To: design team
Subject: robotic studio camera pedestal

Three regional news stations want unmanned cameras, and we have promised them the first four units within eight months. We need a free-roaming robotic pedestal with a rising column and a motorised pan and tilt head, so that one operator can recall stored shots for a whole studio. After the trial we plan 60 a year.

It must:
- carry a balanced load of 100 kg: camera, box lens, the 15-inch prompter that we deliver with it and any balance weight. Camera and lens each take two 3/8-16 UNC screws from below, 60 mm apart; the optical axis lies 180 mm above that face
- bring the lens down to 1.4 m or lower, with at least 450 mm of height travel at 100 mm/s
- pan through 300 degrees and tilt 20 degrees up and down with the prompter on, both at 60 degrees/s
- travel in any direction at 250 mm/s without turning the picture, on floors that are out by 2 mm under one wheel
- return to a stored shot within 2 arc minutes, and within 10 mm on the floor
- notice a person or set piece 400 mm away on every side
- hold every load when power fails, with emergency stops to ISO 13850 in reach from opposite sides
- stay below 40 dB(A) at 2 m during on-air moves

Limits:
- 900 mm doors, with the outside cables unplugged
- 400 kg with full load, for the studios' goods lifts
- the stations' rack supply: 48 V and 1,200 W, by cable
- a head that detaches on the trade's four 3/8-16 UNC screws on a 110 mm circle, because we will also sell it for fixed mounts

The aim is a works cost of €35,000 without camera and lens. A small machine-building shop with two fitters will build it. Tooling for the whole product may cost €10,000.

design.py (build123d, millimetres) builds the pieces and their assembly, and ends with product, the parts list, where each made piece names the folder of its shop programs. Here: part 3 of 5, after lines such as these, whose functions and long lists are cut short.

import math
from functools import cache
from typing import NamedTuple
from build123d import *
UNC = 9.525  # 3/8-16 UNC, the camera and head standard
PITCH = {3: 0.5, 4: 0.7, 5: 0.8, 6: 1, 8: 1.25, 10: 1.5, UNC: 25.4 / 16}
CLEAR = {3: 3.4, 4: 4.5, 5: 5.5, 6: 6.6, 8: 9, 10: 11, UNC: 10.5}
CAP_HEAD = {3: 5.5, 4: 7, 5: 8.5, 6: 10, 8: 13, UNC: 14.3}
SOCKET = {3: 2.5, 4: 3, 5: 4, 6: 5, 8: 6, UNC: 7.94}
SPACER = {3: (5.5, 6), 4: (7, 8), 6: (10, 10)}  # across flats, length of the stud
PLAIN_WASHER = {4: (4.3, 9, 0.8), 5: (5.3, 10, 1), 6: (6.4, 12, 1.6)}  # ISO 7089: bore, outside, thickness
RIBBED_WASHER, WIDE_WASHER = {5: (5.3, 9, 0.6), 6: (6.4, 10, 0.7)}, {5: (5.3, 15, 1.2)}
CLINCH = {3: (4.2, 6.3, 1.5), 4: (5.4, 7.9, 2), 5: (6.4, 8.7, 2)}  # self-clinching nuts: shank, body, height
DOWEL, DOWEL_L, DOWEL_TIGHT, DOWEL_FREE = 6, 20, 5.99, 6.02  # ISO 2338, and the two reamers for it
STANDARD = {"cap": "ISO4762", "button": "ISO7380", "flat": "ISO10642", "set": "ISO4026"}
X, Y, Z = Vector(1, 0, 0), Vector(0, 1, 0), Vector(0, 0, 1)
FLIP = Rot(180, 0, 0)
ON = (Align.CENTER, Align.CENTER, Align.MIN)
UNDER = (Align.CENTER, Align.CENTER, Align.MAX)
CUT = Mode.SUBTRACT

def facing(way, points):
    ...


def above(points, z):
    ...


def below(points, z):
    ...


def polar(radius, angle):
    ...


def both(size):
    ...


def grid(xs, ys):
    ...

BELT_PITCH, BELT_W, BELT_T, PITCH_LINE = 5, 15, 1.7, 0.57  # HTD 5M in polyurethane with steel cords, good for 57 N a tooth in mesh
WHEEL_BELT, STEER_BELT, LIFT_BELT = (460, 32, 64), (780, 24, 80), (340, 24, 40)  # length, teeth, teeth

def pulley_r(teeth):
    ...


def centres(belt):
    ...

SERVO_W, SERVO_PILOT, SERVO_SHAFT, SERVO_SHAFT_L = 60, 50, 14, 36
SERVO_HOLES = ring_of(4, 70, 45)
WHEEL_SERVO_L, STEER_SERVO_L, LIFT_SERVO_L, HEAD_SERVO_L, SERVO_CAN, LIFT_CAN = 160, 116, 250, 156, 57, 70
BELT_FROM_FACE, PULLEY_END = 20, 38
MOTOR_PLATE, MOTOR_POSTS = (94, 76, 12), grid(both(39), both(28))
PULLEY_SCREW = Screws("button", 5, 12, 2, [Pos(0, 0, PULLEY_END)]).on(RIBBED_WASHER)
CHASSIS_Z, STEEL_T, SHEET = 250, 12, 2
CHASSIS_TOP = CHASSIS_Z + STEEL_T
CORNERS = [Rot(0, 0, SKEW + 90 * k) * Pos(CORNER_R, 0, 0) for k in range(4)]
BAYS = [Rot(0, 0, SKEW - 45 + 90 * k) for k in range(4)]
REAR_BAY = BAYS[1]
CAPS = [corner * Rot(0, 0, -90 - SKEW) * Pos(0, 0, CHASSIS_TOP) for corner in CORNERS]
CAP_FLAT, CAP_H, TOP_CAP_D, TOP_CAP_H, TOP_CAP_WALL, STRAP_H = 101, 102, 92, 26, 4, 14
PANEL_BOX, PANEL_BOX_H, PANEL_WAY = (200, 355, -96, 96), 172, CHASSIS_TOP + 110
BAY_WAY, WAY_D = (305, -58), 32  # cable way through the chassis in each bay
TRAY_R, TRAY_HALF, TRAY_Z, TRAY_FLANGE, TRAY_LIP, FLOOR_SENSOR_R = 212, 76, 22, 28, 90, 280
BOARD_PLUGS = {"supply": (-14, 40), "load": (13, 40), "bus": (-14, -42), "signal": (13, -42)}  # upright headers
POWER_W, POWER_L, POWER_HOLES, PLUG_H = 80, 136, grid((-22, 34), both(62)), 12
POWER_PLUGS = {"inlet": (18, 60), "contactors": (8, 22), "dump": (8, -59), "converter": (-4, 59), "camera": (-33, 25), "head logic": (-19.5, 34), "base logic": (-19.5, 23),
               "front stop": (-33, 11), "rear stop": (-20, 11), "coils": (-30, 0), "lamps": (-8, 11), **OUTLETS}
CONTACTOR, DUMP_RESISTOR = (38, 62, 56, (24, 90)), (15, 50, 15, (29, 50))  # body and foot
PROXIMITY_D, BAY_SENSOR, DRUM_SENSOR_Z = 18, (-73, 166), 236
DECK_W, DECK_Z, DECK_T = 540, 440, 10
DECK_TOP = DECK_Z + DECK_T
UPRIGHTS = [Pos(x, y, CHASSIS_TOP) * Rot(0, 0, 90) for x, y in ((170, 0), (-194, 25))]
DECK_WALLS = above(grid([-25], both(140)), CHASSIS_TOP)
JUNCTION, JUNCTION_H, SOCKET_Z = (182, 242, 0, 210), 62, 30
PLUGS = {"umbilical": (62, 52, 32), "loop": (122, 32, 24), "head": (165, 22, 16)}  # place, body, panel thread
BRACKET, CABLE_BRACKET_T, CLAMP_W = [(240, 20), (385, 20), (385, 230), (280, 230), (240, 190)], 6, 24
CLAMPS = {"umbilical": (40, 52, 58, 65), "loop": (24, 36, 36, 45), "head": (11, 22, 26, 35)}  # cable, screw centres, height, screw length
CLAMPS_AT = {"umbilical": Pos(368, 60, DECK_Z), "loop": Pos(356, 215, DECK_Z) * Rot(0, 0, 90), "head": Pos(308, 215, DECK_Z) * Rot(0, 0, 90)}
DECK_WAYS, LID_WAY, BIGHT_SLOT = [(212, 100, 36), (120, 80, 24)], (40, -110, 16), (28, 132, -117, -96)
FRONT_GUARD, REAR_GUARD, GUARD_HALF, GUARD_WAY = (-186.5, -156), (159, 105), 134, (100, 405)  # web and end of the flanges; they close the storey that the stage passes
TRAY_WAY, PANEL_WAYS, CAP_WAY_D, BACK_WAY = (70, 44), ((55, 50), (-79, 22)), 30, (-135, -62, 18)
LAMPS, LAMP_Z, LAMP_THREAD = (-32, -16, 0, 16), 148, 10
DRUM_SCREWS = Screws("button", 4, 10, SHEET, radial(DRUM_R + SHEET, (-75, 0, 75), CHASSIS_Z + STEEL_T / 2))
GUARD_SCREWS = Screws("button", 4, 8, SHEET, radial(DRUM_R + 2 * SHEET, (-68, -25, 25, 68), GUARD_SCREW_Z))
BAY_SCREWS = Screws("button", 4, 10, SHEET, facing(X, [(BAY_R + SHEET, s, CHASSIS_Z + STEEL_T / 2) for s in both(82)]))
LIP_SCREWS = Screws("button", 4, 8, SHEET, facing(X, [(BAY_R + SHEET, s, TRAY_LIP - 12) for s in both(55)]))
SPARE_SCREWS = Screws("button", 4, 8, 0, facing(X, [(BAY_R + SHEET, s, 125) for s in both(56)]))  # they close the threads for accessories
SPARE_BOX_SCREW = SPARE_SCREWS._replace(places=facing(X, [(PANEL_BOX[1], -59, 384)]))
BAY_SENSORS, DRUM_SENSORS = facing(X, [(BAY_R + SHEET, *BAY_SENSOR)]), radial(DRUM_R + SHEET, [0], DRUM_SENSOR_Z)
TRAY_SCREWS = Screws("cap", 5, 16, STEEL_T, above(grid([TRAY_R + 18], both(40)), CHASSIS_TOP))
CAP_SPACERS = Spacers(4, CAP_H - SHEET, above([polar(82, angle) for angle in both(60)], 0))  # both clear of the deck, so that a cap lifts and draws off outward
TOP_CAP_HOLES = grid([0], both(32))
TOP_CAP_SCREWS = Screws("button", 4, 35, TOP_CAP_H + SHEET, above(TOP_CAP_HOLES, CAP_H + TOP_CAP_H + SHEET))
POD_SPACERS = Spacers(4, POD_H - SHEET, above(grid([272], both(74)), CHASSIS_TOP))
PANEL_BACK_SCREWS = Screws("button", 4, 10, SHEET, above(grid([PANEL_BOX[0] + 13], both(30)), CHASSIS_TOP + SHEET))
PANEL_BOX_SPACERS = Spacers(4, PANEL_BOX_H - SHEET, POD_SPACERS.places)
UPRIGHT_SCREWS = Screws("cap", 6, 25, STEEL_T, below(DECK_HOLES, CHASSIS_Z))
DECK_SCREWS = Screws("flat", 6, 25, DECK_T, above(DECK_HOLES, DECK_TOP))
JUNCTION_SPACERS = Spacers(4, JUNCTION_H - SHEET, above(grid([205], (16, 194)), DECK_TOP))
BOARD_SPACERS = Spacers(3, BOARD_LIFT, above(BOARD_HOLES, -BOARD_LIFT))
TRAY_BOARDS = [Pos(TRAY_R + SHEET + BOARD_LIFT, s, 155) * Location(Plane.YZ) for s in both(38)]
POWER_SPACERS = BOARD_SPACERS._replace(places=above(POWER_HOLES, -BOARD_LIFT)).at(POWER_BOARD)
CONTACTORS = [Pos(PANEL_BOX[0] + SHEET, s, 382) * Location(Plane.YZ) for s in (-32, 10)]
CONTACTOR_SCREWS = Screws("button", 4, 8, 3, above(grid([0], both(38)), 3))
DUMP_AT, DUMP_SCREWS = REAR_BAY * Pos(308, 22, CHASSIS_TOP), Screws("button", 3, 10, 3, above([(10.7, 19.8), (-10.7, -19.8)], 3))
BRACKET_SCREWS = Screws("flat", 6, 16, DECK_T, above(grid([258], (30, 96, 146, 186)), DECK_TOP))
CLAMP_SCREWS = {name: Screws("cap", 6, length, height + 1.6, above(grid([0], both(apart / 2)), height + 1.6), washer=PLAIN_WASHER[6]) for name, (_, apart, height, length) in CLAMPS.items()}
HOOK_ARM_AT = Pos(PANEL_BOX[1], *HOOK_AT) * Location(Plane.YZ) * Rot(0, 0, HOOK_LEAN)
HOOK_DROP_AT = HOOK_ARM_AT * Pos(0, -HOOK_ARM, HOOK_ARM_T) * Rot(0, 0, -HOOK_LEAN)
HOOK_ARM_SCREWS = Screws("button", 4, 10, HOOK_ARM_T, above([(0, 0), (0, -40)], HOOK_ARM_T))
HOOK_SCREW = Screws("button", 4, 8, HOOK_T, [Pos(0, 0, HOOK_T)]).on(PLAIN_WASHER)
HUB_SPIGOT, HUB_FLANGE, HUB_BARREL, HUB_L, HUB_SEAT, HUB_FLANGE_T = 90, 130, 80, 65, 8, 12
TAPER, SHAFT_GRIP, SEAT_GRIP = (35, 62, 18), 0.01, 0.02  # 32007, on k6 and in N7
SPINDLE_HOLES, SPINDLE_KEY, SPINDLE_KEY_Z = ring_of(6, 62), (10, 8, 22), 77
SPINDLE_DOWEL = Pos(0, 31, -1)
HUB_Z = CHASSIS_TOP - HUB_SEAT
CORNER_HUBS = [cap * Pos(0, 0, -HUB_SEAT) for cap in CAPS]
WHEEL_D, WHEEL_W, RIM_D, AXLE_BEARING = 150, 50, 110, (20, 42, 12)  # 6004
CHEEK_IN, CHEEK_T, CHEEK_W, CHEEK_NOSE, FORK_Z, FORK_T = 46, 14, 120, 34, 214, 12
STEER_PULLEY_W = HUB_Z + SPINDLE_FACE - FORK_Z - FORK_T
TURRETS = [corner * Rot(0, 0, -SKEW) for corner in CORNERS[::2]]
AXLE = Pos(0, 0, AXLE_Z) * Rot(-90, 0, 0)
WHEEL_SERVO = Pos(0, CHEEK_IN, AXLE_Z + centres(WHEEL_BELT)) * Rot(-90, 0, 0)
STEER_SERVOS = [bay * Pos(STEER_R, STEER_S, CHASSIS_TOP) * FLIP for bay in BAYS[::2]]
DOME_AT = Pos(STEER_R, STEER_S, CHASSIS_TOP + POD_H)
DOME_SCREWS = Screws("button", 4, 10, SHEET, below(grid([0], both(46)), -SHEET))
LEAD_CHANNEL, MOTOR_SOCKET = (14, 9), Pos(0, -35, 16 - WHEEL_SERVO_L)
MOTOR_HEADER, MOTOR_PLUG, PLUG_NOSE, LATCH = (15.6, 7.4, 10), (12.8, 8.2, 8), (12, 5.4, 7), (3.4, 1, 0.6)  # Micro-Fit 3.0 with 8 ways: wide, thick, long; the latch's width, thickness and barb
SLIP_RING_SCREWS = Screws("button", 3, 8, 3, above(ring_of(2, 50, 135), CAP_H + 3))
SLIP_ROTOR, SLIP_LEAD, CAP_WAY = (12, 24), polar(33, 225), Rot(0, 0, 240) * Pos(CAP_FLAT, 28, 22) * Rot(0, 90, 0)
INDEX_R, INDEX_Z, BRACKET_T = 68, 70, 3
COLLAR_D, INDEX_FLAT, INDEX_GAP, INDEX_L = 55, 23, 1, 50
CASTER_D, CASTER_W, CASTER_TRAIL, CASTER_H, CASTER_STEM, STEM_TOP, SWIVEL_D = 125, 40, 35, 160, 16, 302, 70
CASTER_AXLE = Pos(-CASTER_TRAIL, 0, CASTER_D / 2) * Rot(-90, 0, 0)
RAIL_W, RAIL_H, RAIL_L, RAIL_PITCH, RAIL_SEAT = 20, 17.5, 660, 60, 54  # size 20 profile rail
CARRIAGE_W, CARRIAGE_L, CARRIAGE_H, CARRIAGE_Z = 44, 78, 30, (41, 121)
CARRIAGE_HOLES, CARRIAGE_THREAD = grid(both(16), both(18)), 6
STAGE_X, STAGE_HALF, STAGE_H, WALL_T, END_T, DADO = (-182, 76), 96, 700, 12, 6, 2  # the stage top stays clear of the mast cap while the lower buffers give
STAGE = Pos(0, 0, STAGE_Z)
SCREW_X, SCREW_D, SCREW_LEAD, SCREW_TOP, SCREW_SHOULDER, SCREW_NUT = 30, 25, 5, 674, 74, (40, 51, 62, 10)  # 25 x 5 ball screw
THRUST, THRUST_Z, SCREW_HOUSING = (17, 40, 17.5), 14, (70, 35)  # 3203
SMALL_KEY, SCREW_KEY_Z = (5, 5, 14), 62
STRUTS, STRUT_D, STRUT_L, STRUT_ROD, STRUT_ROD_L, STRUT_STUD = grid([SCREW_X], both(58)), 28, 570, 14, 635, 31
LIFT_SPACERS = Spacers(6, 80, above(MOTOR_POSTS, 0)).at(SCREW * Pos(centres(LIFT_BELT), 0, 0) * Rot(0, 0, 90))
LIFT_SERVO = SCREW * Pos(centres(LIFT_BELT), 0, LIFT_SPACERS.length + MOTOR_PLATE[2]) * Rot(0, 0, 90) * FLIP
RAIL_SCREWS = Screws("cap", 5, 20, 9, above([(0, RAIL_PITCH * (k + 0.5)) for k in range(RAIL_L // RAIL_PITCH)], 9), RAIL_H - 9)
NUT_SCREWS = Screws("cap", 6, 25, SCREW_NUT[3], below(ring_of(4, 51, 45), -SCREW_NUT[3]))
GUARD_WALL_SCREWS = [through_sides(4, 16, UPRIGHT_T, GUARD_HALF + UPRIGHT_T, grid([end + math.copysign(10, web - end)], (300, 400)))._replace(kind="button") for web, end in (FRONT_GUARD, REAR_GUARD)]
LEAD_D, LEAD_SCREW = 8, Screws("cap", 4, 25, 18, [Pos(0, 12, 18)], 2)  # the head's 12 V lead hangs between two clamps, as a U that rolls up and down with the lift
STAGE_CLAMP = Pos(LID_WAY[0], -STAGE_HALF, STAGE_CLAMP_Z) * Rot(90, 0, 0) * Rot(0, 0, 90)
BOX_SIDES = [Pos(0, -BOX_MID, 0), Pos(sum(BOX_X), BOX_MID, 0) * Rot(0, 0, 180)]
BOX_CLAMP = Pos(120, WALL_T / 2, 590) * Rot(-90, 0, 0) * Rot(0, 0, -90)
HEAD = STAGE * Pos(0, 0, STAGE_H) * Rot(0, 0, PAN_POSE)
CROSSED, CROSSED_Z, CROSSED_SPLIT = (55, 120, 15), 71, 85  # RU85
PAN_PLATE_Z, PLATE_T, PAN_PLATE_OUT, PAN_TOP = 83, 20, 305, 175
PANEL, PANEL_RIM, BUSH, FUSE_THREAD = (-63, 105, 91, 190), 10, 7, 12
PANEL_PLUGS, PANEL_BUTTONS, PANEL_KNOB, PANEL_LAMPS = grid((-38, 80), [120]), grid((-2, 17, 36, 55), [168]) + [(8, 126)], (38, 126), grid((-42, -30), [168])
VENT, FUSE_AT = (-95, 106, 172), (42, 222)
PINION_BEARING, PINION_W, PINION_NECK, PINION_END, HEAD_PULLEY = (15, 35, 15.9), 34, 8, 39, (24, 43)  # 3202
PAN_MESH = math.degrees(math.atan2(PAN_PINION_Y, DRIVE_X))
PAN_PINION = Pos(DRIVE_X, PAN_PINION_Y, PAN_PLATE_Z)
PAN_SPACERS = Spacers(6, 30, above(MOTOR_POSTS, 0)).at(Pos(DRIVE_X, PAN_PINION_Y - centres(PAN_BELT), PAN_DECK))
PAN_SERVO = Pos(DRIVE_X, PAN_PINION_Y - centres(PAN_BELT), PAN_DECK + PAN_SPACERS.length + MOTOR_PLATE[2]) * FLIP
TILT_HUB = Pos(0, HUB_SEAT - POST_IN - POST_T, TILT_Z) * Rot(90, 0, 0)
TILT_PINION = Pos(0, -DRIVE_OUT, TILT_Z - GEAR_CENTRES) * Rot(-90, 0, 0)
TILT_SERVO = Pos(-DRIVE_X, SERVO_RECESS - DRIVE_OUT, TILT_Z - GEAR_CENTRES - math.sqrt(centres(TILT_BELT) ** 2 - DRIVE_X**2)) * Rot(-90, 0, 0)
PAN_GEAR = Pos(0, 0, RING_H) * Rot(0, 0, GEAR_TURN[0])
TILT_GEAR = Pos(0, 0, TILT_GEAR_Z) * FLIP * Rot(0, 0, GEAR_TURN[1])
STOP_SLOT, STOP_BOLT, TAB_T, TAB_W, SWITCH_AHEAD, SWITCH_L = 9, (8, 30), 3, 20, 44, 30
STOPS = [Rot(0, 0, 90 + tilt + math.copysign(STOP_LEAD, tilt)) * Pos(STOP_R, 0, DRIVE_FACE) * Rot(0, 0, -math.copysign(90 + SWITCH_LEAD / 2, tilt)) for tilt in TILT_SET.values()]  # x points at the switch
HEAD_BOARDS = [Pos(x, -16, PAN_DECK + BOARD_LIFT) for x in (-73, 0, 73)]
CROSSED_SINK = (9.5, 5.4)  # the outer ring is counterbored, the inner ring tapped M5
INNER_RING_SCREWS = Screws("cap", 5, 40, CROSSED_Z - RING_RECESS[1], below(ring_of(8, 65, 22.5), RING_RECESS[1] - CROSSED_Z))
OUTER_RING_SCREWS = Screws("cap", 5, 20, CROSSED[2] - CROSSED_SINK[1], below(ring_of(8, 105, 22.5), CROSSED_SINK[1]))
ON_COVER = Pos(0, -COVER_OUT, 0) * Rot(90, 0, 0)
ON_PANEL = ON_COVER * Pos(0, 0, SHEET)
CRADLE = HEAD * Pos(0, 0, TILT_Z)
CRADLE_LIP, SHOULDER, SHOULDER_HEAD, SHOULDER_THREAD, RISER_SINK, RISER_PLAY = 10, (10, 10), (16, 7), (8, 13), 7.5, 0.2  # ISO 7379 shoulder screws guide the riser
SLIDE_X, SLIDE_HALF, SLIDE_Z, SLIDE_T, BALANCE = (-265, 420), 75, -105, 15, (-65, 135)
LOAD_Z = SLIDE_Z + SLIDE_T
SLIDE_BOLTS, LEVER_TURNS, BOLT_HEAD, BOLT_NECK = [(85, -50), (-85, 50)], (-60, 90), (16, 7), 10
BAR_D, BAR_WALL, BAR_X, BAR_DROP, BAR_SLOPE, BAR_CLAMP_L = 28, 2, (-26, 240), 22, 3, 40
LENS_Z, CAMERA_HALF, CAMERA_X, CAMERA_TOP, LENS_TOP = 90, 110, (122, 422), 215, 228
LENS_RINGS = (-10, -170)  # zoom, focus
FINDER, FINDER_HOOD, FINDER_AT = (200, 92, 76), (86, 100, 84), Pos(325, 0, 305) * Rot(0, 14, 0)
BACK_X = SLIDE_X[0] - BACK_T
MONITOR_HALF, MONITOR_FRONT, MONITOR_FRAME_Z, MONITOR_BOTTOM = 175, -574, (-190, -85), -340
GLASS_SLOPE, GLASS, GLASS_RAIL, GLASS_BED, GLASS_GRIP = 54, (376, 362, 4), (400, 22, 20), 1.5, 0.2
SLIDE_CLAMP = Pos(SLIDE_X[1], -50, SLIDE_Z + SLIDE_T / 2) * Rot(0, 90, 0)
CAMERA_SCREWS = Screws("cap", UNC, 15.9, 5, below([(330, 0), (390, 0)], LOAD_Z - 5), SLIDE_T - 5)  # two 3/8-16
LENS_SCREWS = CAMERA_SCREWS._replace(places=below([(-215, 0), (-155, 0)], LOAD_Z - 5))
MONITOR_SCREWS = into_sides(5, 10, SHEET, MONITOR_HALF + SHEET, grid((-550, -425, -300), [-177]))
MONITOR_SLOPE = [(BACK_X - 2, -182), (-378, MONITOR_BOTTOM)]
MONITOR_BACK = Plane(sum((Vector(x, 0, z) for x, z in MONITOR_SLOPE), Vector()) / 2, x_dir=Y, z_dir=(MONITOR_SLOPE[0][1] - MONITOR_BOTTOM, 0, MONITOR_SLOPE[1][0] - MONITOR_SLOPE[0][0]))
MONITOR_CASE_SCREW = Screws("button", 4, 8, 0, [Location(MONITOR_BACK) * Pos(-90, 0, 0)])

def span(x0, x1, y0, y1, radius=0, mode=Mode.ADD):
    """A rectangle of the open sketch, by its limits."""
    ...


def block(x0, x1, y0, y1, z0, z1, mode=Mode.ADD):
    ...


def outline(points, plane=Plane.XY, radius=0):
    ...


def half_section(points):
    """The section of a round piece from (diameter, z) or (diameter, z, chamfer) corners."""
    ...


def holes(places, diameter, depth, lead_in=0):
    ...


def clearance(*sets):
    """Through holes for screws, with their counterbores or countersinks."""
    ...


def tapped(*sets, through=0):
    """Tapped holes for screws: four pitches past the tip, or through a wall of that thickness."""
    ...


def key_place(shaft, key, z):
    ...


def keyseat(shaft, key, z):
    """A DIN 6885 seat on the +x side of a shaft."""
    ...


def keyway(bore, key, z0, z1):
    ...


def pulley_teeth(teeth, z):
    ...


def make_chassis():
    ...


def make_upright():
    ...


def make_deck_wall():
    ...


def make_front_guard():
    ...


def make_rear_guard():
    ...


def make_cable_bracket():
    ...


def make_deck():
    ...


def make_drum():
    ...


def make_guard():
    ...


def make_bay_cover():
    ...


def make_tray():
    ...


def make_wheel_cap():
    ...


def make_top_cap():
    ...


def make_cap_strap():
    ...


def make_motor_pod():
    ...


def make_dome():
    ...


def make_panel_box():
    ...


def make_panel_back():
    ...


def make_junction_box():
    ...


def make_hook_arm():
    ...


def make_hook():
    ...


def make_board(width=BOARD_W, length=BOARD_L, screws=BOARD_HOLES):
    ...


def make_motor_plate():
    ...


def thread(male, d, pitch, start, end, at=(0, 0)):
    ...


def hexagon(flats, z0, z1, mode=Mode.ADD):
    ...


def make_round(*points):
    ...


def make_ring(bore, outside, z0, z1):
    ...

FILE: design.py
@cache
def make_screw(kind, m, length):
    head = {"cap": [(m, 0), (CAP_HEAD[m], 0), (CAP_HEAD[m], m, m / 10), (0, m)],
            "button": [(m, 0), (1.9 * m, 0), (1.9 * m, 0.1 * m), (1.5 * m, 0.38 * m), (0.8 * m, 0.55 * m), (0, 0.55 * m)],
            "flat": [(m, -0.62 * m), (2.24 * m, 0), (0, 0)], "set": [(m, 0), (0, 0)]}[kind]
    with BuildPart() as part:
        revolve(half_section([(0, -length), (m, -length, m / 10), *head]), Axis.Z)
        hexagon(SOCKET[m] * {"cap": 1, "set": 0.6}.get(kind, 0.75), head[-1][1] - 0.45 * m, head[-1][1], CUT)
    return part.part


@cache
def make_spacer(m, length):
    flats, stud = SPACER[m]
    with BuildPart() as part:
        hexagon(flats, 0, length)
        Cylinder(m / 2, stud, align=UNDER)
        holes([Pos(0, 0, length)], m, min(3 * m, length - 2))
    return part.part


@cache
def make_nut(m, flats, height):
    with BuildPart() as part:
        hexagon(flats, 0, height)
        holes([Pos(0, 0, height)], m, height)
    return part.part


def make_hexagon_screw(m, length, flats, height):
    with BuildPart() as part:
        hexagon(flats, 0, height)
        Cylinder(m / 2, length, align=UNDER)
    return part.part


def make_shoulder_screw():
    (d, length), (head, height), (m, tail) = SHOULDER, SHOULDER_HEAD, SHOULDER_THREAD
    with BuildPart() as part:
        revolve(half_section([(0, -length - tail), (m, -length - tail, 0.8), (m, -length), (d, -length), (d, 0), (head, 0), (head, height, 0.8), (0, height)]), Axis.Z)
        hexagon(5, height - 4, height, CUT)
    return part.part

def make_grommet(hole, t):
    """Its flange lies on z = 0, and its lip springs out behind a wall of thickness t."""
    bore = hole - 3
    return make_round((bore, -t - 1.5), (hole - 1, -t - 1.5), (hole + 1.2, -t), (hole, -t), (hole, 0), (hole + 3, 0), (hole + 3, 1.5, 0.5), (bore, 1.5))


@cache
def make_locknut(m, outside, height):
    with BuildPart() as part:
        revolve(half_section([(m, 0), (outside, 0, height / 3), (outside, height), (m, height)]), Axis.Z)
        with PolarLocations(outside / 2, 4):
            Box(4, 5, height, align=ON, mode=CUT)
    return part.part


@cache
def make_key(key):
    with BuildPart() as part:
        with BuildSketch():
            SlotOverall(key[2], key[0], rotation=90)
        extrude(amount=key[1])
    return part.part


def make_bearing(size, split):
    bore, outside, width = size
    return make_ring(bore, split, 0, width), make_ring(split + 0.6, outside, 0, width)


def make_servo(length, can=SERVO_CAN, socket=False):
    neck = [(can, -52), (SERVO_W, -52, 1)] if can < SERVO_W else [(can, -12), (SERVO_W, -12)]
    with BuildPart() as part:
        revolve(half_section([(0, -length), (can - 5, -length, 3), (can - 5, 22 - length), (can, 22 - length, 1), *neck, (SERVO_W, 0), (SERVO_PILOT - 0.04, 0), (SERVO_PILOT - 0.04, 2.5),
                              (SERVO_SHAFT + 0.1, 2.5), (SERVO_SHAFT + 0.1, -16), (0, -16)]), Axis.Z)
        with BuildSketch():
            RectangleRounded(SERVO_W, SERVO_W, 6)
            Circle(SERVO_W / 2 - 5, mode=CUT)
        extrude(amount=-12)
        holes(above(SERVO_HOLES, 0), 5, 12)
        if socket:
            block(-9, 9, MOTOR_SOCKET.position.Y - 5, -20, 3 - length, MOTOR_SOCKET.position.Z)
            add(MOTOR_SOCKET * make_motor_header())
    return part.part


def make_motor_header():
    (width, thick, length), (latch, _, barb) = MOTOR_HEADER, LATCH
    with BuildPart() as part:
        Box(width, thick, length, align=ON)
        block(*both(PLUG_NOSE[0] / 2 + 0.05), *both(PLUG_NOSE[1] / 2 + 0.05), length - PLUG_NOSE[2] - 0.5, length, CUT)
        extrude(outline([(-thick / 2, length / 2), (-thick / 2 - barb, length / 2), (-thick / 2, length / 2 + 2)], Plane.YZ), latch / 2, both=True)
    return part.part


def make_motor_plug():
    """It passes through the spindle's bore and the fork's channel, and latches behind the header's ramp."""
    (width, thick, length), (latch, arm, barb), face, wall = MOTOR_PLUG, LATCH, MOTOR_HEADER[2], -MOTOR_HEADER[1] / 2
    under, hook, end = wall - 2 * barb, face / 2 - 0.2, face + length
    with BuildPart() as part:
        block(*both(width / 2), *both(thick / 2), face, end)
        block(*both(PLUG_NOSE[0] / 2), *both(PLUG_NOSE[1] / 2), face - PLUG_NOSE[2], face)
        extrude(outline([(wall, end), (under - arm, end), (under - arm, hook - 2), (under, hook - 2), (wall - 0.05, hook), (under, hook), (under, end - 2), (wall, end - 2)], Plane.YZ), latch / 2, both=True)
    return part.part


def make_servo_shaft():
    with BuildPart() as part:
        revolve(half_section([(0, -16), (SERVO_SHAFT, -16), (SERVO_SHAFT, SERVO_SHAFT_L, 0.5), (0, SERVO_SHAFT_L)]), Axis.Z)
        add(key_place(SERVO_SHAFT, SMALL_KEY, 27) * make_key(SMALL_KEY))
        holes([Pos(0, 0, SERVO_SHAFT_L)], 5, 13)
    return part.part


def make_motor_pulley(teeth):
    z0, z1 = BELT_FROM_FACE - 1, BELT_FROM_FACE + BELT_W + 1
    with BuildPart() as part:
        extrude(pulley_teeth(teeth, z0), z1 - z0)
        with Locations((0, 0, z0 - 2), (0, 0, z1)):
            Cylinder(pulley_r(teeth) + 3, 2, align=ON)
        holes([Pos(0, 0, SERVO_SHAFT_L)], SERVO_SHAFT + 0.02, SERVO_SHAFT_L)
        keyway(SERVO_SHAFT, SMALL_KEY, 0, SERVO_SHAFT_L)
        clearance(PULLEY_SCREW)
    return part.part


def make_pulley(teeth, toothed, hub, bore, key, floor, screw=None):
    """A keyed pulley: toothed is (from, to), hub (diameter, from), and the bore ends at floor."""
    with BuildPart() as part:
        extrude(pulley_teeth(teeth, toothed[0]), toothed[1] - toothed[0])
        with Locations((0, 0, hub[1])):
            Cylinder(hub[0] / 2, toothed[0] - hub[1], align=ON)
        holes([Pos(0, 0, floor)], bore + 0.02, floor - hub[1])
        keyway(bore, key, hub[1], floor)
        if screw:
            clearance(screw)
    return part.part


def make_steering_pulley():
    with BuildPart() as part:
        extrude(pulley_teeth(STEER_BELT[2], 0), STEER_PULLEY_W)
        holes([Pos(0, 0, STEER_PULLEY_W)], TAPER[0], STEER_PULLEY_W)
        holes(above(SPINDLE_HOLES + [tuple(SPINDLE_DOWEL.position)[:2]], STEER_PULLEY_W), CLEAR[6], STEER_PULLEY_W)
    return part.part


def make_belt(belt):
    """The small pulley lies at the origin and the large one on +x; teeth are drawn on the free runs."""
    far, small, large = centres(belt), pulley_r(belt[1]), pulley_r(belt[2])
    lean = 90 + math.degrees(math.asin((large - small) / far))
    with BuildPart() as part:
        with BuildSketch():
            for grow, mode in ((BELT_T, Mode.ADD), (0, CUT)):
                near_end, far_end = Vector(*polar(small + grow, lean)), Vector(*polar(large + grow, lean)) + X * far
                with BuildLine():
                    run = Line(near_end, far_end)
                    ThreePointArc(far_end, (far + large + grow, 0), (far_end.X, -far_end.Y))
                    Line((far_end.X, -far_end.Y), (near_end.X, -near_end.Y))
                    ThreePointArc((near_end.X, -near_end.Y), (-small - grow, 0), near_end)
                make_face(mode=mode)
            spots = [run @ (s / run.length) for s in range(15, int(run.length) - 20, BELT_PITCH)]
            with Locations(*[(p.X, side * (p.Y - 0.1)) for p in spots for side in (-1, 1)]):
                Circle(1.5)
        extrude(amount=BELT_W)
    return part.part


def belt_place(servo, pulley):
    toward = (servo.inverse() * pulley).position
    return servo * Pos(0, 0, BELT_FROM_FACE) * Rot(0, 0, math.degrees(math.atan2(toward.Y, toward.X)))


def make_caster_fork():
    with BuildPart() as part:
        with BuildSketch(Plane.XZ):
            with Locations((-CASTER_TRAIL, CASTER_D / 2)):
                Circle(16)
            Polygon((-CASTER_TRAIL - 16, CASTER_D / 2), (-CASTER_TRAIL + 13, CASTER_D / 2 - 9), (34, 126), (34, 140), (-40, 140), align=None)
        extrude(amount=CASTER_W / 2 + 6, both=True)
        block(-60, 40, *both(CASTER_W / 2 + 2), 0, 134, CUT)
        add(CASTER_AXLE * make_ring(0, 12, *both(CASTER_W / 2 + 10)))
        add(make_round((0, 140), (SWIVEL_D, 140), (SWIVEL_D, 146), (30, 146), (30, 156), (0, 156)))
    return part.part


def make_rail():
    with BuildPart() as part:
        block(*both(RAIL_W / 2), 0, RAIL_L, 0, RAIL_H)
        for side in (-1, 1):
            block(side * 7, side * 11, 0, RAIL_L, 6, 11, CUT)
        clearance(RAIL_SCREWS)
    return part.part


def make_carriage():
    with BuildPart() as part:
        block(*both(CARRIAGE_W / 2), *both(CARRIAGE_L / 2), 4.6, CARRIAGE_H)
        block(*both(RAIL_W / 2 + 0.03), *both(CARRIAGE_L), 11.03, RAIL_H + 0.03, CUT)
        block(*both(7.03), *both(CARRIAGE_L), 0, 12, CUT)
        block(*both(RAIL_W / 2 + 0.03), *both(CARRIAGE_L), 0, 6.3, CUT)
        holes(above(CARRIAGE_HOLES, CARRIAGE_H), 5, CARRIAGE_THREAD)
    return part.part


def make_ball_screw():
    with BuildPart() as part:
        revolve(half_section([(0, 3), (THRUST[0], 3, 0.8), (THRUST[0], SCREW_SHOULDER), (SCREW_D, SCREW_SHOULDER), (SCREW_D, SCREW_TOP, 2), (0, SCREW_TOP)]), Axis.Z)
        keyseat(THRUST[0], SMALL_KEY, SCREW_KEY_Z)
    return part.part


def make_strut_rod():
    with BuildPart() as part:
        revolve(half_section([(0, 1 - STEEL_T), (8, 1 - STEEL_T, 0.8), (8, 0), (STRUT_ROD, 0), (STRUT_ROD, STRUT_ROD_L), (0, STRUT_ROD_L)]), Axis.Z)
        for side in (-1, 1):
            block(*both(STRUT_ROD), side * 5.5, side * STRUT_ROD, 4, 14, CUT)
    return part.part


def make_ball_nut():
    d, length, flange, thick = SCREW_NUT
    with BuildPart() as part:
        revolve(half_section([(SCREW_D + 0.1, -thick), (flange, -thick), (flange, 0), (d, 0), (d, length - thick, 1), (SCREW_D + 0.1, length - thick)]), Axis.Z)
        block(-40, 40, -24, 24, -thick, length, Mode.INTERSECT)
        clearance(NUT_SCREWS)
    return part.part


def make_barrel(d, nose, collar, tail):
    """A threaded panel part: the barrel runs to -z from a collar on z = 0."""
    with BuildPart() as part:
        revolve(half_section([(0, -nose), (d, -nose, 0.5), (d, 0), (d - 1, 0), (d - 1, tail, 1), (0, tail)]), Axis.Z)
        hexagon(collar, 0, 4)
    return part.part


def make_block_sensor(length, width, height, screws):
    with BuildPart() as part:
        block(*both(length / 2), *both(width / 2), 0, height)
        clearance(screws)
    return part.part


def make_flanged_unit(length, width, height, ears, screws):
    with BuildPart() as part:
        with BuildSketch():
            RectangleRounded(length, width, 4)
        extrude(amount=height)
        block(*both(ears[0] / 2), *both(ears[1] / 2), 0, 3)
        clearance(screws)
    return part.part


def make_cable_clamp(name):
    """Two plastic halves that grip a cable running along x."""
    d, apart, height, _ = CLAMPS[name]
    with BuildPart() as part:
        with BuildSketch(Plane.YZ):
            span(*both(apart / 2 + 8), 0, height, 2)
            with Locations((0, height / 2)):
                Circle(d / 2, mode=CUT)
        extrude(amount=CLAMP_W / 2, both=True)
        clearance(CLAMP_SCREWS[name])
    return part.part


def make_lead_clamp():
    with BuildPart() as part:
        with BuildSketch(Plane.YZ):
            span(-8, 19, 0, LEAD_SCREW.grip + LEAD_SCREW.sunk, 2)
            with Locations((0, -LID_WAY[1] - STAGE_HALF)):
                Circle(LEAD_D / 2, mode=CUT)
        extrude(amount=7, both=True)
        clearance(LEAD_SCREW)
    return part.part


def make_proximity_sensor():
    d = PROXIMITY_D
    return make_round((0, -22), (d - 2, -22), (d - 2, -6), (d + 1, -2.5), (d - 0.1, -2.5), (d - 0.1, 0), (d + 3, 0), (d + 3, 1.5, 1), (0, 1.5))


def make_slip_ring():
    with BuildPart() as part:
        revolve(half_section([(SLIP_ROTOR[0] + 0.1, 0), (56, 0), (56, 3), (34, 3), (34, 21, 1), (0, 21), (0, 15), (SLIP_ROTOR[0] + 0.1, 15)]), Axis.Z)
        with Locations(Rot(0, 0, 225)):
            block(14, 38, -6, 6, 0, 10)
        clearance(SLIP_RING_SCREWS.at(Pos(0, 0, -CAP_H)))
    return part.part


def make_socket(body, d):
    return make_round((0, -14), (d, -14), (d, 0), (body - 2, 0), (body - 2, 3), (d, 3), (d, 15), (0, 15))


def make_plug(body, d):
    return make_round((0, 15), (d, 15), (d, 4), (body, 4, 1), (body, 24, 1), (body - 5, 24), (body - 5, body + 14), (body - 8, body + 24), (0, body + 24))


def make_fuse_drawer():
    with BuildPart() as part:
        Cylinder(FUSE_THREAD / 2, 25, align=UNDER)
        with BuildSketch():
            RectangleRounded(18, 42, 3)
        extrude(amount=5)
        with Locations((0, -8, 5)):
            Cylinder(3, 2, align=ON)
    return part.part


def make_t_bolt():
    with BuildPart() as part:
        block(-9, 9, *both(BOLT_HEAD[0] / 2), 0, BOLT_HEAD[1] - 0.5)
        Box(BOLT_NECK, BOLT_NECK, 16, align=UNDER)
        Cylinder(5, 48, align=UNDER)
    return part.part


def make_clamp_lever(m, stud, reach):
    """An adjustable lever on z = 0, with a stud or, without one, a thread."""
    with BuildPart() as part:
        revolve(half_section([(0, 0), (2 * m, 0), (2 * m, 8), (2 * m + 4, 10), (2 * m + 4, 26, 3), (0, 26)]), Axis.Z)
        extrude(outline([(6, 12), (reach, 12 + reach / 3), (reach - 3, 22 + reach / 3), (4, 25)], Plane.XZ, 2), 5, both=True)
        if stud:
            Cylinder(m / 2, stud, align=UNDER)
        else:
            holes([Pos(0, 0, 0) * FLIP], m, 20)
    return part.part


def make_bar_clip():
    with BuildPart() as part:
        with BuildSketch(Plane.YZ):
            Circle(BAR_D / 2 + 5)
            span(-5, 5, 0, 33, 2)
            with Locations((0, -BAR_D / 2 - 18)):
                Circle(17)
                Circle(13, mode=CUT)
            Circle(BAR_D / 2, mode=CUT)
        extrude(amount=9, both=True)
    return part.part


def make_zoom_demand():
    with BuildPart() as part:
        add(Rot(0, 90, 0) * make_ring(BAR_D, BAR_D + 8, -8, 8))
        block(-8, 8, -8, 8, BAR_D / 2 + 1, 28)
        with BuildSketch(Plane.XY.offset(26)):
            span(-36, 44, -20, 20, 5)
        extrude(amount=20)
        add(make_round((0, -42), (20, -42, 2), (20, -30, 2), (8, -30), (8, -BAR_D / 2 - 1), (0, -BAR_D / 2 - 1)))
    return part.part


def make_camera():
    with BuildPart() as part:
        block(*CAMERA_X, *both(CAMERA_HALF), LOAD_Z, CAMERA_TOP)
        fillet(part.edges(), 14)
        for x0, x1, z0, z1, proud in ((165, 262, 130, 198, 3), (160, 268, 78, 122, 2), (284, 398, 78, 196, 3), (138, 408, 22, 68, 4), (138, 262, -70, 12, 3), (274, 406, -70, 12, 3)):
            with BuildSketch(Plane.XZ):
                span(x0, x1, z0, z1, 6)
            extrude(amount=CAMERA_HALF + proud, both=True)
        with BuildSketch(Plane.XZ):
            with Locations(*grid((165, 200, 235), (-48, -12)), *grid((305, 340, 375), [-22])):
                Circle(9)
        extrude(amount=CAMERA_HALF + 12)
        block(CAMERA_X[1] - 5, CAMERA_X[1] + 32, -90, -30, -78, -5)
        add(Pos(CAMERA_X[1], -80, 46) * Rot(0, 102, 0) * make_round((0, -10), (22, -10), (22, 34, 2), (14, 36), (10, 86), (0, 86)))
        holes([place * Pos(0, 0, -CAMERA_SCREWS.grip) for place in CAMERA_SCREWS.places], UNC, 14)
    return part.part


def make_camera_handle():
    with BuildPart() as part:
        with BuildSketch(Plane.XZ):
            span(CAMERA_X[0] + 4, 288, CAMERA_TOP, CAMERA_TOP + 58, 8)
            for x in (140, 162, 184):
                span(x, x + 15, CAMERA_TOP + 30, CAMERA_TOP + 46, 5, CUT)
        extrude(amount=60, both=True)
    return part.part


def make_top_unit():
    """The yoke in which the viewfinder tilts."""
    foot = CAMERA_TOP + 58
    with BuildPart() as part:
        extrude(outline([(135, foot), (286, foot), (280, foot + 60), (276, foot + 94), (250, foot + 94), (222, foot + 58), (170, foot + 26)], Plane.XZ, 3), 58, both=True)
        block(CAMERA_X[0], 240, *both(FINDER[1] / 2), foot + 5, foot + 100, CUT)
        block(240, CAMERA_X[1], *both(FINDER[1] / 2), foot, foot + 100, CUT)
    return part.part


def make_viewfinder():
    with BuildPart() as part:
        block(-FINDER[0], 0, *both(FINDER[1] / 2), *both(FINDER[2] / 2))
        fillet(part.edges().filter_by(Axis.X), 6)
    return part.part


def make_viewfinder_hood():
    length, width, height = FINDER_HOOD
    with BuildPart() as part:
        block(0, length, *both(width / 2), *both(height / 2))
        fillet(part.edges().filter_by(Axis.X), 6)
        block(4, length, *both(width / 2 - 4), *both(height / 2 - 4), CUT)
    return part.part


def make_lens():
    front, axis = SLIDE_X[0] + 1, Pos(0, 0, LENS_Z) * Rot(0, 90, 0)
    with BuildPart() as part:
        block(front + 40, CAMERA_X[0], *both(CAMERA_HALF), LOAD_Z + 12, LENS_TOP)
        fillet(part.edges().filter_by(Axis.X), 22)
        for x, half, low, high in ((front, 150, -50, 238), (front + 60, CAMERA_HALF - 1, -60, LENS_TOP - 1)):
            with BuildSketch(Plane.YZ.offset(x)):
                span(-half, half, low, high, 24)
        loft()
        for x0, x1, z0, z1, proud in ((-178, 24, 108, 200, 3), (-178, 24, -50, 98, 2), (40, 108, -50, 200, 3)):
            with BuildSketch(Plane.XZ):
                span(x0, x1, z0, z1, 6)
            extrude(amount=CAMERA_HALF + proud, both=True)
        block(-235, -135, -35, 35, LOAD_Z, LOAD_Z + 30)
        add(axis * make_ring(0, 130, front, 60), mode=CUT)
        for x in LENS_RINGS:
            add(axis * make_ring(0, 150.1, x - 25.05, x + 25.05), mode=CUT)
        holes([place * Pos(0, 0, -LENS_SCREWS.grip) for place in LENS_SCREWS.places], UNC, 14)
    return part.part


def make_monitor():
    rear, top = BACK_X - 2, MONITOR_FRAME_Z[1] - 8
    with BuildPart() as part:
        extrude(outline([(MONITOR_FRONT + 4, top), (rear, top), *MONITOR_SLOPE, (MONITOR_FRONT + 8, MONITOR_BOTTOM)], Plane.XZ, 8), MONITOR_HALF, both=True)
        with BuildSketch(Plane.XZ):
            span(-630, MONITOR_FRONT + 20, -292, -192, 4)
        extrude(amount=MONITOR_HALF - 4, both=True)
        with BuildSketch(Plane.XY.offset(top)):
            span(MONITOR_FRONT + 30, rear - 26, *both(MONITOR_HALF - 22), 24)
        extrude(amount=-8, mode=CUT)
        with BuildSketch(MONITOR_BACK):
            with GridLocations(60, 0, 5, 1):
                SlotOverall(160, 26, rotation=90)
        extrude(amount=5, both=True, mode=CUT)
        tapped(MONITOR_SCREWS, MONITOR_CASE_SCREW)
    return part.part


def make_tally_lens():
    with BuildPart() as part:
        block(26, 29, -19, 19, 9, 39)
        fillet(part.edges().filter_by(Axis.X), 3)
    return part.part


def make_glass():
    with BuildPart() as part:
        Box(*GLASS)
    return part.part


# ---------------------------------------------------------------- the parts list, kept while the assembly is put together
PLACES, PIECES = {}, {}
BLACK, GRAPHITE, SLATE, HOOD_GREY, PALE = "#161618 paint", "#343238 paint", "#46484f paint", "#8a838c paint", "#cfccd4 paint"
ALU, ALU_SHEET, PLATE, STEEL_SHEET, SHAFT = "aluminium 6061-T6", "aluminium 5052-H32", "mild steel S235", "steel DC01", "alloy steel 42CrMo4"


def listed(name, entry, piece, places):
    PIECES[name], PLACES[name] = entry, list(places)
    return [place * piece for place in PLACES[name]]


def made(name, piece, places, material, finish, **more):
    return listed(name, {"folder": name.lower().replace(" ", "_"), "material": material, "finish": finish, **more}, piece, places)


def bought(name, piece, places, what, finish=None, grams=None, **more):
    return listed(name, {"bought": what, **({"finish": finish, "grams": grams} if finish else {}), **more}, piece, places)


def screws(name, s, finish="blackened steel"):
    piece = make_screw(s.kind, s.m, s.length)
    if s.m == UNC:
        return bought(name, piece, s.places, f"socket cap screw 3/8-16 UNC x {s.length:g}", finish, 20, material="steel", threads=[thread(True, UNC, PITCH[UNC], 0, -s.length)])
    return listed(name, {"bought": f"{STANDARD[s.kind]} M{s.m}x{s.length}", "finish": finish}, piece, s.places)


def washers(name, s):
    bore, outside, t = s.washer
    piece, places = make_ring(bore, outside, 0, t), s.down(t)
    if s.washer == PLAIN_WASHER.get(s.m):
        return bought(name, piece, places, f"ISO7089 M{s.m}")
    kind = "ribbed lock washer" if s.washer == RIBBED_WASHER[s.m] else "wide washer ISO 7093"
    return bought(name, piece, places, f"{kind} {bore:g} x {outside:g} x {t:g}", "zinc steel", round(piece.volume * 0.00785, 1), material="steel")


def clinch_nuts(name, s, sag=0):
    """Nuts pressed in behind a sheet; sag is how far a rolled sheet falls away under their rim."""
    shank, body, height = CLINCH[s.m]
    piece = make_round((s.m, -0.9), (shank, -0.9), (shank, 0), (body, 0), (body, height), (s.m, height))
    return bought(name, piece, each(s.down(s.grip + SHEET + sag), FLIP), f"CLINCH M{s.m}")


def grommets(name, hole, t, places):
    piece = make_grommet(hole, t)
    return bought(name, piece, places, f"cable grommet for a {hole:g} mm hole in {t:g} mm", "black rubber", round(piece.volume * 0.0012, 1), material="rubber")


def spacers(name, s):
    ends = [thread(True, s.m, PITCH[s.m], 0, -SPACER[s.m][1]), thread(False, s.m, PITCH[s.m], s.length, s.length - min(3 * s.m, s.length - 2))]
    piece = make_spacer(s.m, s.length)
    return bought(name, piece, s.places, f"hexagon spacer M{s.m} x {s.length:g}, male-female", "zinc steel", round(piece.volume * 0.00785), material="steel", threads=ends)


def dowels(name, places, length=DOWEL_L):
    """Each place is the outer end of a pin, z out of the work."""
    return bought(name, make_round((0, 0), (DOWEL, 0, 0.6), (DOWEL, length, 0.6), (0, length)), each(places, Pos(0, 0, -length)), f"ISO2338 {DOWEL}x{length}")


def panel_nut(name, m, pitch, places):
    flats, height = (m + 5, 4) if m > 10 else (m + 3, 3)
    piece = make_nut(m, flats, height)
    return bought(name, piece, places, f"panel nut M{m}x{pitch}", "nickel", round(piece.volume * 0.0085, 1), material="brass", threads=[thread(False, m, pitch, 0, height)])


def each(frames, *places):
    return [frame * place for frame in frames for place in places]


def copies(*names, share=(0, 1)):
    """The names of all copies of these pieces, or of the k-th of n like shares."""
    k, n = share
    return [f"{name}-{i + 1}" for name in names for i in range(len(PLACES[name]) * k // n, len(PLACES[name]) * (k + 1) // n)]


def way_of(copy, way):
    name, _, number = copy.rpartition("-")
    place = PLACES[name][int(number) - 1]
    return [round(v, 6) for v in (place * Pos(way)).position - place.position]


def put(name, way=Z, travel=80, share=(0, 1)):
    """Steps that bring copies in along a direction of their own; those that come the same way go together."""
    steps = {}
    for copy in copies(name, share=share):
        steps.setdefault(tuple(way_of(copy, way)), []).append(copy)
    return [{"put": names, "from": list(direction), "travel": travel} for direction, names in steps.items()]


def unit(names, way=Z, travel=80, share=(0, 1)):
    together = copies(*names, share=share)
    return [{"put": together, "from": way_of(together[0], way), "travel": travel}]


def wound(name, share=(0, 1)):
    return [{"put": copies(name, share=share), "in_place": "wound"}]


def group(name, steps, way, travel):
    """Builds a group aside, and brings it in along a direction of its first piece."""
    return [{"group": name, "steps": steps}, {"put": ["@" + name], "from": way_of(steps[0]["put"][0], way), "travel": travel}]


def hinge(name, on, moves, place, **more):
    return {"name": name, "type": "hinge", "on": on, "moves": moves, "at": list(place.position), "axis": list(place.z_axis.direction), **more}


def slide(name, on, moves, place, ends, **more):
    return {**hinge(name, on, moves, place, range=list(ends), **more), "type": "slide"}


def cable(d, *runs, finish="black rubber"):
    """Each run is a body, a frame and points in that frame; the cable passes each point midway between the directions from the last and to the next."""
    points = [(body, (frame * Pos(*p)).position) for body, frame, *ps in runs for p in ps]
    heads = [(b[1] - a[1]).normalized() for a, b in zip(points, points[1:])]
    ways = [(a + b).normalized() for a, b in zip(heads[:1] + heads, heads + heads[-1:])]
    return {"d": d, "finish": finish, "through": [[body, [round(v, 1) for v in p], [round(v, 3) for v in way]] for (body, p), way in zip(points, ways)]}


def onto(body, board, name, lift=26):
    """The last run of a cable, square onto one of a board's plugs."""
    plug = (BOARD_PLUGS | POWER_PLUGS)[name]
    return body, board, (*plug, PLUG_H + lift), (*plug, PLUG_H)


def off(body, board, name, lift=26):
    body, board, *points = onto(body, board, name, lift)
    return body, board, *points[::-1]


def coiled(start, end, radius, pitch):
    """Points of a coiled cord that hangs between two places."""
    start, end = Vector(start), Vector(end)
    frame, quarters = Plane(start, z_dir=end - start), round(4 * (end - start).length / pitch)
    return [tuple(frame.from_local_coords((*polar(radius, 90 * k), k * pitch / 4))) for k in range(1, quarters)]


if __name__ == "__main__":
    HERE = [Location()]
    HUBS = CORNER_HUBS[::2] + [HEAD * TILT_HUB]
    SPINDLES = each(TURRETS, Pos(0, 0, HUB_Z)) + HUBS[2:]
    AXLES, WHEEL_SERVOS = each(TURRETS, AXLE), each(TURRETS, WHEEL_SERVO)
    HEAD_SERVOS, PINIONS = each([HEAD], PAN_SERVO, TILT_SERVO), each([HEAD], PAN_PINION * Rot(0, 0, PAN_MESH), TILT_PINION * Rot(0, 0, 90))
    PINION_SEATS, GEARS = each([HEAD], PAN_PINION, TILT_PINION), each([HEAD], PAN_GEAR, TILT_HUB * TILT_GEAR)
    SERVOS = WHEEL_SERVOS + STEER_SERVOS + [LIFT_SERVO] + HEAD_SERVOS
    AMPLIFIERS = each(BAYS[::2], *TRAY_BOARDS) + [REAR_BAY * TRAY_BOARDS[0]] + each([HEAD], *HEAD_BOARDS[::2])
    PROCESSORS = [REAR_BAY * TRAY_BOARDS[1], HEAD * HEAD_BOARDS[1]]
    BAY_BOARDS, BOARD_POSTS = each(BAYS[:3], *TRAY_BOARDS), BOARD_SPACERS._replace(places=POWER_SPACERS.places + BOARD_SPACERS.at(*each([HEAD], *HEAD_BOARDS)).places)
    PROXIMITIES, SPARES = each(BAYS, *BAY_SENSORS) + each(CORNERS, *DRUM_SENSORS), SPARE_SCREWS._replace(places=SPARE_SCREWS.at(*BAYS).places + SPARE_BOX_SCREW.at(REAR_BAY).places)
    WALL_SCREWS = GUARD_WALL_SCREWS[0]._replace(places=GUARD_WALL_SCREWS[0].places + GUARD_WALL_SCREWS[1].places)
    LOOP_CLAMPS, LEAD_CLAMPS = [CLAMPS_AT["loop"], CRADLE * SLIDE_CLAMP], [BOX_SIDES[0] * BOX_CLAMP, STAGE * STAGE_CLAMP]
    CLAMPED = {"umbilical": CLAMP_SCREWS["umbilical"].at(CLAMPS_AT["umbilical"]), "loop": CLAMP_SCREWS["loop"].at(*LOOP_CLAMPS), "head": CLAMP_SCREWS["head"].at(CLAMPS_AT["head"])}
    TILT_STOPS = each(HUBS[2:], *STOPS)
    STOP_TABS = each(TILT_STOPS, Pos(0, 0, -PLATE_T))
    STOP_SWITCHES = each(TILT_STOPS, Pos(SWITCH_AHEAD, 0, 0.5) * FLIP)
    FLOOR_SENSORS = each(BAYS[:3], Pos(FLOOR_SENSOR_R, 0, TRAY_Z + SHEET))
    INDEXES = each(CAPS[::2], *facing(X, [(INDEX_R + BRACKET_T, 0, INDEX_Z)]))
    INDEX_TIP = COLLAR_D / 2 + INDEX_GAP - INDEX_R - BRACKET_T
    SOCKETS = {name: facing(X, [(JUNCTION[1], y, DECK_TOP + SOCKET_Z)]) for name, (y, _, _) in PLUGS.items()}
    SOCKETS["head"] += each([HEAD * ON_PANEL], *above(PANEL_PLUGS, 0))
    HEAD_SOCKETS, LENS_SOCKETS = SOCKETS["head"][:2], SOCKETS["head"][2:]
    BEHIND = Pos(0, 0, -SHEET) * FLIP
    STATUS_LAMPS = each([REAR_BAY], *facing(X, [(PANEL_BOX[1], s, CHASSIS_TOP + LAMP_Z) for s in LAMPS]))
    BUTTONS, PILOTS, KNOBS = [each([HEAD * ON_PANEL], *above(points, 0)) for points in (PANEL_BUTTONS, PANEL_LAMPS, [PANEL_KNOB])]
    FUSES, BUSH_THREAD = [HEAD * ON_COVER * Pos(*FUSE_AT, 0)], [thread(True, BUSH, 0.75, 0, -9)]
    MOTOR_PLATES = [LIFT_SERVO, HEAD * PAN_SERVO]
    LIFT_POSTS, PAN_POSTS = [posts.screws("cap", 25, MOTOR_PLATE[2]).on(PLAIN_WASHER) for posts in (LIFT_SPACERS, PAN_SPACERS.at(HEAD))]
    LENS_AXIS = CRADLE * Pos(0, 0, LENS_Z) * Rot(0, 90, 0)
    SERVO_THREADS = [thread(False, 5, 0.8, 0, -12, at) for at in SERVO_HOLES]
    SHAFT_THREAD = [thread(False, 5, 0.8, SERVO_SHAFT_L, SERVO_SHAFT_L - 13)]
    WHEEL_MOTOR = "DC servo gearmotor 48 V 150 W 7000 rpm with encoder, 40:1 planetary gearhead and 9 N m brake (rated at the output shaft)"  # 0.2 N m on the motor, 6.4 at the shaft
    STEER_MOTOR = "DC servo gearmotor 48 V 100 W 7000 rpm with encoder and 50:1 planetary gearhead"  # 0.135 N m on the motor, 5 at the shaft
    LIFT_MOTOR = "DC servo motor 48 V 400 W 3000 rpm 1.27 N m with encoder and 2 N m brake"
    HEAD_MOTOR = "DC servo gearmotor 48 V 150 W 7000 rpm with encoder, 25:1 planetary gearhead and 6 N m brake (rated at the output shaft)"  # 0.2 N m on the motor, 4 at the shaft
    CASTER, SLIP_RING = "swivel caster 125 x 40, 200 kg, M16 stem", "capsule slip ring, 12 ways, 2 A"  # three ways to each armature lead
    BALL_SCREW, GUIDE, STRUT = "ball screw 25 x 5, ends machined", "profile rail guide size 20 with carriages", "gas strut 14/28, stroke 510, 600 N"
    CAMERA, LENS = "studio camera with viewfinder, in its dust cover", "studio box lens with zoom and focus servos and potentiometers, in its dust cover"
    CLOTH, ANODISED = "#4d4845 plastic", "dark grey anodised aluminium"
    taper, axle_bearing = make_bearing(TAPER, 47), make_bearing(AXLE_BEARING, 27)
    thrust, pinion_bearing = make_bearing(THRUST, 27), make_bearing(PINION_BEARING, 23)
    shaft, board, plate = make_servo_shaft(), make_board(), make_motor_plate()
    TAPER_PLACES, AXLE_SEATS = (Pos(0, 0, 1), Pos(0, 0, HUB_L) * FLIP), (Pos(0, 0, -CHEEK_IN) * FLIP, Pos(0, 0, CHEEK_IN))

    with BuildPart() as inner_ring:
        add(make_ring(CROSSED[0], CROSSED_SPLIT, 0, CROSSED[2]))
        tapped(INNER_RING_SCREWS, through=CROSSED[2])
    with BuildPart() as outer_ring:
        add(make_ring(CROSSED_SPLIT + 0.1, CROSSED[1], 0, CROSSED[2]))
        clearance(OUTER_RING_SCREWS)
        holes(OUTER_RING_SCREWS.down(-CROSSED_SINK[1]), *CROSSED_SINK)

    assembly = Compound(children=[
        *made("Chassis", make_chassis(), HERE, PLATE, BLACK),  # Chassis
        *made("Upright", make_upright(), UPRIGHTS, ALU, BLACK),  # Upright
        *made("Deck wall", make_deck_wall(), DECK_WALLS, ALU, BLACK),  # Deck wall
        *screws("Upright screw", UPRIGHT_SCREWS),  # Upright screw
        *made("Front guard", make_front_guard(), HERE, STEEL_SHEET, BLACK),  # Front guard
        *made("Rear guard", make_rear_guard(), HERE, STEEL_SHEET, BLACK),  # Rear guard
        *screws("Lift guard screw", WALL_SCREWS),  # Lift guard screw
        *clinch_nuts("Lift guard nut", WALL_SCREWS),  # Lift guard nut

        *grommets("Guard grommet", CAP_WAY_D, SHEET, facing(X, [(REAR_GUARD[0], *GUARD_WAY)])),  # Guard grommet
        *made("Deck", make_deck(), HERE, ALU, GRAPHITE),  # Deck
        *screws("Deck screw", DECK_SCREWS),  # Deck screw
        *made("Cable bracket", make_cable_bracket(), HERE, PLATE, BLACK),  # Cable bracket
        *screws("Cable bracket screw", BRACKET_SCREWS),  # Cable bracket screw
        *bought("Umbilical clamp", make_cable_clamp("umbilical"), [CLAMPS_AT["umbilical"]], "two-piece clamp for a 40 mm cable", "black plastic", 50),  # Umbilical clamp
        *screws("Umbilical clamp screw", CLAMPED["umbilical"]),  # Umbilical clamp screw
        *washers("Umbilical clamp washer", CLAMPED["umbilical"]),  # Umbilical clamp washer
        *bought("Loop clamp", make_cable_clamp("loop"), LOOP_CLAMPS, "two-piece clamp for a 24 mm cable", "black plastic", 25),  # Loop clamp
        *screws("Loop clamp screw", CLAMPED["loop"]),  # Loop clamp screw
        *washers("Loop clamp washer", CLAMPED["loop"]),  # Loop clamp washer
        *bought("Head lead clamp", make_cable_clamp("head"), [CLAMPS_AT["head"]], "two-piece clamp for an 11 mm cable", "black plastic", 15),  # Head lead clamp
        *screws("Head lead clamp screw", CLAMPED["head"]),  # Head lead clamp screw
        *washers("Head lead clamp washer", CLAMPED["head"]),  # Head lead clamp washer
        *bought("Lead clamp", make_lead_clamp(), LEAD_CLAMPS, "stand-off clamp for an 8 mm cable", "black plastic", 6),  # Lead clamp
        *screws("Lead clamp screw", LEAD_SCREW.at(*LEAD_CLAMPS)),  # Lead clamp screw
        *grommets("Umbilical grommet", DECK_WAYS[0][2], DECK_T, above([DECK_WAYS[0][:2]], DECK_TOP)),  # Umbilical grommet
        *grommets("Deck grommet", DECK_WAYS[1][2], DECK_T, above([DECK_WAYS[1][:2]], DECK_TOP)),  # Deck grommet
        *grommets("Chassis grommet", WAY_D, STEEL_T, each(BAYS[:3], *below([BAY_WAY], CHASSIS_Z))),  # Chassis grommet
        *made("Drum", make_drum(), CORNERS, STEEL_SHEET, BLACK),  # Drum
        *screws("Drum screw", DRUM_SCREWS.at(*CORNERS)),  # Drum screw
        *clinch_nuts("Drum nut", GUARD_SCREWS.at(*CORNERS), 0.06),  # Drum nut
        *made("Cable guard", make_guard(), CORNERS, STEEL_SHEET, BLACK),  # Cable guard
        *screws("Guard screw", GUARD_SCREWS.at(*CORNERS), "zinc steel"),  # Guard screw
        *made("Bay cover", make_bay_cover(), BAYS, STEEL_SHEET, BLACK),  # Bay cover
        *screws("Bay screw", BAY_SCREWS.at(*BAYS)),  # Bay screw
        *screws("Lip screw", LIP_SCREWS.at(*BAYS), "zinc steel"),  # Lip screw
        *screws("Spare screw", SPARES, "zinc steel"),  # Spare screw
        *clinch_nuts("Spare nut", SPARES),  # Spare nut
        *bought("Proximity sensor", make_proximity_sensor(), PROXIMITIES, "snap-in ultrasonic proximity sensor, 12 V, 120 degrees, 0.5 m, switching distance set by teach-in, output normally closed", "black plastic", 12),  # Proximity sensor
        *made("Tray", make_tray(), BAYS, STEEL_SHEET, BLACK),  # Tray
        *clinch_nuts("Lip nut", LIP_SCREWS.at(*BAYS)),  # Lip nut
        *grommets("Tray grommet", TRAY_WAY[1], SHEET, each(BAYS[:3], *facing(X, [(TRAY_R + SHEET, 0, TRAY_WAY[0])]))),  # Tray grommet
        *screws("Tray screw", TRAY_SCREWS.at(*BAYS)),  # Tray screw
        *clinch_nuts("Tray nut", TRAY_SCREWS.at(*BAYS)),  # Tray nut
        *made("Wheel cap", make_wheel_cap(), CAPS, STEEL_SHEET, BLACK),  # Wheel cap
        *clinch_nuts("Top cap nut", TOP_CAP_SCREWS.at(*CAPS)),  # Top cap nut
        *clinch_nuts("Slip ring nut", SLIP_RING_SCREWS.at(*CAPS[::2])),  # Slip ring nut
        *grommets("Cap grommet", CAP_WAY_D, SHEET, each(CAPS[::2], CAP_WAY)),  # Cap grommet
        *spacers("Cap spacer", CAP_SPACERS.at(*CAPS)),  # Cap spacer
        *screws("Cap screw", CAP_SPACERS.at(*CAPS).screws("button", 10, SHEET)),  # Cap screw
        *bought("Top cap sleeve", make_ring(4.3, 7, 0, TOP_CAP_H - TOP_CAP_WALL), each(CAPS, *above(TOP_CAP_HOLES, CAP_H)), "round spacer 7 x 4.3 x 22", "zinc steel", 4, material="steel"),  # Top cap sleeve
        *made("Top cap", make_top_cap(), each(CAPS, Pos(0, 0, CAP_H)), ALU, BLACK),  # Top cap
        *made("Cap strap", make_cap_strap(), each(CAPS, Pos(0, 0, CAP_H + TOP_CAP_H)), "stainless steel 304", "stainless steel"),  # Cap strap
        *screws("Top cap screw", TOP_CAP_SCREWS.at(*CAPS), "zinc steel"),  # Top cap screw
        *made("Motor pod", make_motor_pod(), BAYS[::2], STEEL_SHEET, BLACK),  # Motor pod
        *spacers("Pod spacer", POD_SPACERS.at(*BAYS[::2])),  # Pod spacer
        *screws("Pod screw", POD_SPACERS.at(*BAYS[::2]).screws("button", 10, SHEET), "zinc steel"),  # Pod screw
        *made("Motor dome", make_dome(), each(BAYS[::2], DOME_AT), "PA12", "#85807c paint"),  # Motor dome
        *bought("Dome screw", make_round((0, -9.5), (3.9, -9.5, 1), (3.9, 0), (7.4, 0), (7.4, 3.2, 1.2), (0, 3.2)), DOME_SCREWS.at(*each(BAYS[::2], DOME_AT)).places, "TAPPING 3.9x9.5"),  # Dome screw
        *made("Panel box", make_panel_box(), [REAR_BAY], STEEL_SHEET, BLACK),  # Panel box
        *made("Panel back", make_panel_back(), [REAR_BAY], STEEL_SHEET, BLACK),  # Panel back
        *grommets("Panel back grommet", PANEL_WAYS[0][1], SHEET, each([REAR_BAY], *facing(-X, [(PANEL_BOX[0], PANEL_WAYS[0][0], PANEL_WAY)]))),  # Panel back grommet
        *grommets("Stop lead grommet", PANEL_WAYS[1][1], SHEET, each([REAR_BAY], *facing(-X, [(PANEL_BOX[0], PANEL_WAYS[1][0], PANEL_WAY)]))),  # Stop lead grommet
        *screws("Panel back screw", PANEL_BACK_SCREWS.at(REAR_BAY)),  # Panel back screw
        *bought("Contactor", make_flanged_unit(*CONTACTOR, CONTACTOR_SCREWS), each([REAR_BAY], *CONTACTORS), "DC contactor 48 V 80 A with blow-out magnets and mirror contact, coil 48 V 6 W", "black plastic", 220),  # Contactor
        *screws("Contactor screw", CONTACTOR_SCREWS.at(*each([REAR_BAY], *CONTACTORS)), "zinc steel"),  # Contactor screw
        *clinch_nuts("Contactor nut", CONTACTOR_SCREWS.at(*each([REAR_BAY], *CONTACTORS))),  # Contactor nut
        *bought("Dump resistor", make_flanged_unit(*DUMP_RESISTOR, DUMP_SCREWS), [DUMP_AT], "aluminium-housed resistor 6.8 ohm 50 W", "aluminium", 32),  # Dump resistor
        *screws("Dump resistor screw", DUMP_SCREWS.at(DUMP_AT), "zinc steel"),  # Dump resistor screw
        *spacers("Panel box spacer", PANEL_BOX_SPACERS.at(REAR_BAY)),  # Panel box spacer
        *screws("Panel box screw", PANEL_BOX_SPACERS.at(REAR_BAY).screws("button", 10, SHEET)),  # Panel box screw
        *bought("Status lamp", make_round((0, -18), (LAMP_THREAD, -18), (LAMP_THREAD, 0), (14, 0), (14, 4, 2), (0, 4)), STATUS_LAMPS, "LED indicator 48 V 5 mA, with leads", "red plastic", 4, threads=[thread(True, LAMP_THREAD, 1, 0, -10)]),  # Status lamp
        *panel_nut("Status lamp nut", LAMP_THREAD, 1, each(STATUS_LAMPS, BEHIND)),  # Status lamp nut
        *made("Hook arm", make_hook_arm(), [REAR_BAY * HOOK_ARM_AT], "stainless steel 304", "stainless steel"),  # Hook arm
        *screws("Hook arm screw", HOOK_ARM_SCREWS.at(REAR_BAY * HOOK_ARM_AT), "zinc steel"),  # Hook arm screw
        *clinch_nuts("Hook arm nut", HOOK_ARM_SCREWS.at(REAR_BAY * HOOK_ARM_AT)),  # Hook arm nut
        *made("Cable hook", make_hook(), [REAR_BAY * HOOK_DROP_AT], "stainless steel 304", "stainless steel"),  # Cable hook
        *screws("Hook screw", HOOK_SCREW.at(REAR_BAY * HOOK_DROP_AT), "zinc steel"),  # Hook screw
        *washers("Hook washer", HOOK_SCREW.at(REAR_BAY * HOOK_DROP_AT)),  # Hook washer
        *made("Junction box", make_junction_box(), HERE, STEEL_SHEET, BLACK),  # Junction box
        *spacers("Junction spacer", JUNCTION_SPACERS),  # Junction spacer
        *screws("Junction screw", JUNCTION_SPACERS.screws("button", 10, SHEET)),  # Junction screw
